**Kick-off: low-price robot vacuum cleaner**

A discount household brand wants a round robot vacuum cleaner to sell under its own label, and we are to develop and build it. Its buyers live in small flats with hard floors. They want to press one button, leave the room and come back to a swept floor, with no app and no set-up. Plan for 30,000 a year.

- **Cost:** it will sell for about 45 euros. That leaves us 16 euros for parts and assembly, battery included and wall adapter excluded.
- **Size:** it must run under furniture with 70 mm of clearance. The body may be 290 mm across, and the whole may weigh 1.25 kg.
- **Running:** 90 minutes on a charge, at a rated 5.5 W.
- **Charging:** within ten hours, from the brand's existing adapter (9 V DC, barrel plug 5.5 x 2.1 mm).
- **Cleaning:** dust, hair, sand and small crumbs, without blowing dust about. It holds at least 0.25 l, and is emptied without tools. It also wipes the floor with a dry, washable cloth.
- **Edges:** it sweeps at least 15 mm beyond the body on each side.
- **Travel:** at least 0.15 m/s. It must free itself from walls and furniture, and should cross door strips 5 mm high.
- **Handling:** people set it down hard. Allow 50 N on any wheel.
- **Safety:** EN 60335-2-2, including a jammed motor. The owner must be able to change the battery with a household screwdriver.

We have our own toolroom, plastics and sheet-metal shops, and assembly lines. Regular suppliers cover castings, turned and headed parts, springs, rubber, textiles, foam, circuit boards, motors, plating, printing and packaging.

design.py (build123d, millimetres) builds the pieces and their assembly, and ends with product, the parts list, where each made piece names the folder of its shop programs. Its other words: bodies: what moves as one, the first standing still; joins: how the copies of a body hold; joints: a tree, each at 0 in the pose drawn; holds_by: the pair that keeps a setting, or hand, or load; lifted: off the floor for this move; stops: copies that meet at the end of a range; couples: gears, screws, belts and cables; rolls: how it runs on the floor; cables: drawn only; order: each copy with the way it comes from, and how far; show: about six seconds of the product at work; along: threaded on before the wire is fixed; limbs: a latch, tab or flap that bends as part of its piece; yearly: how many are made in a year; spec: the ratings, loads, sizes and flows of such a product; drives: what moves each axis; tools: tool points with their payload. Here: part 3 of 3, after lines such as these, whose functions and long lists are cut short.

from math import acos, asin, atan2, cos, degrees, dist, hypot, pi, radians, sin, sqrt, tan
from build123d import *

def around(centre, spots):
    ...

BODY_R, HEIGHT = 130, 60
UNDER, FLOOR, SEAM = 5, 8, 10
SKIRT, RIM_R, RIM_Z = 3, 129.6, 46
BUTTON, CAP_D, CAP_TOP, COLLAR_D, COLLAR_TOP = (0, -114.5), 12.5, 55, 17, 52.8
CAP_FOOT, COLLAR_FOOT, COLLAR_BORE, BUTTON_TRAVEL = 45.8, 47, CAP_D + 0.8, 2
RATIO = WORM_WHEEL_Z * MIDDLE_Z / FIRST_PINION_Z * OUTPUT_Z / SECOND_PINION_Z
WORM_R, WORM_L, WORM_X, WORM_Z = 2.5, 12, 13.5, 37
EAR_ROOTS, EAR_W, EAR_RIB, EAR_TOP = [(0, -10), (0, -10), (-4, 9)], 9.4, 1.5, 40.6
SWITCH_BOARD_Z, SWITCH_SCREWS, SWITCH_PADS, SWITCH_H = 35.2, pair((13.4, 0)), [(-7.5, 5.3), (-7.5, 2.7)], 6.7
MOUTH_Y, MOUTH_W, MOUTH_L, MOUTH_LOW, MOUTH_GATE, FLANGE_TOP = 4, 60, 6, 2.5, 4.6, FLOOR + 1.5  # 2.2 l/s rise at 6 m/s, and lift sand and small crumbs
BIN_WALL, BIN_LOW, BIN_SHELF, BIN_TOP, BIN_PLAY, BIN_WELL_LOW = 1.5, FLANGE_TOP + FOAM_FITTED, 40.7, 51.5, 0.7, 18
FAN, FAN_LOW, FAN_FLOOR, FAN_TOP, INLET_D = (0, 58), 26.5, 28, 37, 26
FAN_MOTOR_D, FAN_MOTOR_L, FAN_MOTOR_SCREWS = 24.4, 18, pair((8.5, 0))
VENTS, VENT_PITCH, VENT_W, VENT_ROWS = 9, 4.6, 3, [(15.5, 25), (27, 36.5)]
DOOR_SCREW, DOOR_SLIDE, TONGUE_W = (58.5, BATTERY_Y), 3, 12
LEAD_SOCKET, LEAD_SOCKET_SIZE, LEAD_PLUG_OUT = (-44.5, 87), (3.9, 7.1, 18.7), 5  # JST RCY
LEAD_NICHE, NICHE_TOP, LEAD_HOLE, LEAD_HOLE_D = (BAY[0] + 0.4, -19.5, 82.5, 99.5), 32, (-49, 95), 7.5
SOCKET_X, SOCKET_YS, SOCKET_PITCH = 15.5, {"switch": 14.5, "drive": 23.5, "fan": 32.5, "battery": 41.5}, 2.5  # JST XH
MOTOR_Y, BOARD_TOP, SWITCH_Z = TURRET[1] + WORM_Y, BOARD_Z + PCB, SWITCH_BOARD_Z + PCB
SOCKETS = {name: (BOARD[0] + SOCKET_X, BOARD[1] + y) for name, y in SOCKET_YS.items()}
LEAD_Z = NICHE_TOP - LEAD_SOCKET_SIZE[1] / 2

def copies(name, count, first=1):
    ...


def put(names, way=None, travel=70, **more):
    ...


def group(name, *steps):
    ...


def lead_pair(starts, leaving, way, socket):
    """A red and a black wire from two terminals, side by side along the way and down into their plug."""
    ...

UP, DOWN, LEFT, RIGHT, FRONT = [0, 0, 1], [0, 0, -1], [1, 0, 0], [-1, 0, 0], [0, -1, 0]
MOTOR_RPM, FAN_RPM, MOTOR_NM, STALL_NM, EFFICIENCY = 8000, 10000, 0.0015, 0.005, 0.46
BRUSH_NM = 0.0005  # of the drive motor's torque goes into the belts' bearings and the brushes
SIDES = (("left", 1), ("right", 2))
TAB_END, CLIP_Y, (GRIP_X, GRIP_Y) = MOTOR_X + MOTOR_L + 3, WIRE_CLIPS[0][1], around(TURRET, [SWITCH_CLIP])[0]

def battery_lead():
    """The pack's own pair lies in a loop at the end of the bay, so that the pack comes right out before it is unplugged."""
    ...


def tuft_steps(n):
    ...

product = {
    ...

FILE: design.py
    "drives": [
        {"joint": "spindle", "by": ["Drive motor-1", "Drive rotor-1"], "rated": (MOTOR_NM - BRUSH_NM) * RATIO * EFFICIENCY,
         "peak": (STALL_NM - BRUSH_NM) * RATIO * EFFICIENCY, "speed": 6 * MOTOR_RPM / RATIO},
        {"joint": "fan", "by": ["Fan motor-1", "Fan rotor-1"], "rated": MOTOR_NM, "peak": STALL_NM, "speed": 6 * FAN_RPM},
    ],
    "tools": [{"on": "Bin-1", "at": [0, -10, BIN_LOW + BIN_WALL], "payload_kg": 0.1}],
    # Rails: 4.8 V from the NiMH pack behind a 2 A resettable fuse, 1.15 A running; 3.3 V for the main board's controller, which guards pack and motors.
    # Battery: through its plug in the bay to J2. Under 4.0 V the controller ends the run.
    # Switch, the stop: its pair to J3. It carries only the controller's 10 mA; when it opens, both motor drivers turn off.
    # Drive motor, 0.45 A: its pair to J4 and the MOSFET Q1. Fan motor, 0.7 A: its pair to J5 and Q2. Neither has a brake or encoder.
    # They are ramped up one after the other, 2 A at most. Stalled, the drive takes up to 1.4 A and the fan 1.9 A.
    # Each has its own shunt: over 0.67 A in the drive or 1 A in the fan has both cut off after 2 s.
    # Charging: 9 V at J1, through a 0.5 A fuse, Q3 and 11.2 ohms, gives 0.26 A for 9.5 h at most; the lamp shows charging and full, and the motors stay off.
    "cables": [
        *lead_pair([(TAB_END, MOTOR_Y + side * 6, WORM_Z) for side in (-1, 1)], LEFT,
                   [(54, MOTOR_Y - 1, 33), (58, -52, 23), (53, -47.5, 12.5), *[(x, CLIP_Y, 10) for x in (44, 39, -39, -44)], (-54, -42, 17),
                    (-67, -30, 22), (-75, -13, 23), (-75, 10, 24), (-77.5, 19, 28), (-83, 22.5, 29.5)], "drive"),
        *lead_pair([(x, y, SWITCH_Z) for x, y in around(BUTTON, SWITCH_PADS)], UP,
                   [(-13, -110, 42.5), (-23, -104, 42.5), *[(GRIP_X, GRIP_Y + y, EAR_TOP + 1.2) for y in (-9, -3, 3, 8)], (-36, -69, 42), (-58, -56, 36),
                    (-70, -32, 30), (-82, -19, 28), (-95, -7, 27), (-97, 7, 28), (-92.5, 13.5, 29.5)], "switch"),
        *lead_pair([(FAN[0] - FAN_MOTOR_D / 2 - 2.5, FAN[1] + y, FAN_LOW - FAN_MOTOR_L + 2.5) for y in (2, -2)], RIGHT,
                   [(-32, 57, 11), (-46, 54, 12), (-60, 42, 18), (-73, 35, 28), (-82.5, 32.5, 30)], "fan"),
        *lead_pair([(LEAD_SOCKET[0] + LEAD_SOCKET_SIZE[2], LEAD_SOCKET[1], LEAD_Z + side * SOCKET_PITCH / 2) for side in (1, -1)], LEFT,
                   [(-21.5, 91.3, LEAD_Z), (-26, 95.5, LEAD_Z), (-43, 95, LEAD_Z), (*LEAD_HOLE, NICHE_TOP + 1), (-55, 92, 38), (-68, 72, 35), (-83, 48, 31)], "battery"),
        *battery_lead(),
    ],
    "order": [
        put("Chassis-1"),
        put("Scraper-1", UP), put("Mouth-1", UP), put(copies("Mouth screw", 3), UP),
        *[step for side, n in SIDES for step in (
            group(f"{side} idler", put(f"Idler hub-{n}"), put(f"Idler tyre-{n}", LEFT if n == 1 else RIGHT, 15), put(f"Idler pin-{n}", LEFT, 30)),
            put(f"@{side} idler", DOWN, 35))],
        group("drive",
              put("Gearbox base-1"),
              group("turret", put("Spindle-1"), put("Mitre gear-1", UP, 30), put("Turret body-1", UP, 35)), put("@turret", DOWN, 25),
              put("Gear pin-1", UP, 20), put("Output gear-1", UP, 20), put("Take-off shaft-2", UP, 25),
              group("worm wheel", put("Take-off shaft-1"), put("Worm wheel-1", UP, 20)), put("@worm wheel", UP, 25), put("Middle gear-1", UP, 25),
              group("motor", put(["Drive motor-1", "Drive rotor-1"]), put("Worm-1", RIGHT, 15)), put("@motor", UP, 30),
              put("Gearbox cover-1", UP, 20), put(copies("Cover screw", 3), UP, 20), put("Take-off gear-1", UP, 15), put("Take-off gear-2", UP, 15),
              group("wheels", put("Axle-1"), put("Mitre gear-2", LEFT, 30), put("Drive hub-1", LEFT, 20), put("Drive hub-2", RIGHT, 20),
                    put("Drive tyre-1", LEFT, 15), put("Drive tyre-2", RIGHT, 15)),
              put("@wheels", DOWN, 25), put("Turret cap-1", DOWN, 20), put(copies("Turret screw", 2), DOWN, 20),
              group("switch", put("Switch board-1"), put(["Switch-1", "Switch plunger-1"], UP, 10)), put("@switch", UP, 25),
              put(copies("Switch screw", 2), UP, 25), put("Button cap-1", UP, 15)),
        put("@drive", UP), put(copies("Gearbox screw", 3), UP),
        put(["Bush-1", "Bush-3"], UP, 10), put(["Bush-2", "Bush-4"], DOWN, 15),
        *[step for side, n in SIDES for step in (
            group(f"{side} shaft", put(f"Brush shaft-{n}"), put(f"E-clip-{n}", RIGHT, 10)), put(f"@{side} shaft", DOWN, 50), put(f"Brush pulley-{n}", UP, 15))],
        put(copies("Belt", 2), in_place="wound"),  # stretched over its pulleys from above
        group("fan", put("Fan housing-1"), put(["Fan motor-1", "Fan rotor-1"], DOWN, 20), put(copies("Motor screw", 2), UP, 20), put("Impeller-1", UP, 15)),
        put("@fan", UP), put("Fan cover-1", UP), put(copies("Fan screw", 4), UP), put("Fan gasket-1", UP),
        group("board", put("Main board-1"), put(["Charging jack-1", *copies("Socket", len(SOCKETS))], UP, 15)), put("@board", UP),
        put(copies("Board screw", 2), UP),
        group("connector", put("Battery socket-1"), put("Battery plug-1", RIGHT, 15)), put("@connector", DOWN, 30),
        put("Battery pad-1", DOWN, 25), put("Battery-1", DOWN, 25),
        put("Battery door-1", path=[[DOOR_SLIDE, 0, 0], [0, 0, -15]]), put("Door screw-1", DOWN, 20),
        put(copies("Plug", len(SOCKETS)), UP),
        group("shell", put("Top shell-1"), put("Ring-1", UP, 20), put(copies("Ring screw", 4), DOWN, 50), put("Front band-1", FRONT, 90),
              put("Front strip-1", FRONT, 90)),
        put("@shell", UP), put(copies("Shell screw", 6), DOWN, 45),
        group("bin", put("Bin-1"), put("Mouth gasket-1", DOWN, 10), put("Flap-1", UP, 25),
              group("filter", put("Filter frame-1"), put("Filter-1", UP, 10)), put("@filter", UP, 20), put("Bin cover-1", UP, 20)),
        put("@bin", UP), put("Lid-1", UP, 30),
        *[step for side, n in SIDES for step in (group(f"{side} brush", put(f"Brush hub-{n}"), *tuft_steps(n)), put(f"@{side} brush", DOWN, 20))],
        group("mop", put("Cloth holder-1"), put(copies("Cloth fastener", 2), DOWN, 10), put("Cloth-1", DOWN, 10)),
        put("@mop", DOWN, 25),
    ],
    "show": [
        {"move": {"button": BUTTON_TRAVEL}, "seconds": 0.4},
        {"move": {"button": BUTTON_TRAVEL - 0.5, "flap": 45, "fan": 720}, "seconds": 0.4},
        {"move": {"swivel": 900, "spindle": -900, "fan": 7200}, "seconds": 2.4, "steady": True},
        {"move": {"spindle": -1260, "fan": 11160}, "seconds": 1.4, "steady": True},
        {"move": {"swivel": 1440, "spindle": -1800, "fan": 15120}, "seconds": 1.4, "steady": True},
    ],
    "spec": {"size": [None, None, HEIGHT], "grams": 1100, "volts": 4.8, "watts": 5.5, "run_hours": 1.5,
             "flows": [{"of": "air", "in": [0, MOUTH_Y, UNDER], "out": [0, BODY_R - SKIRT / 2, sum(VENT_ROWS[1]) / 2], "open": {"flap": 45}}]},
}
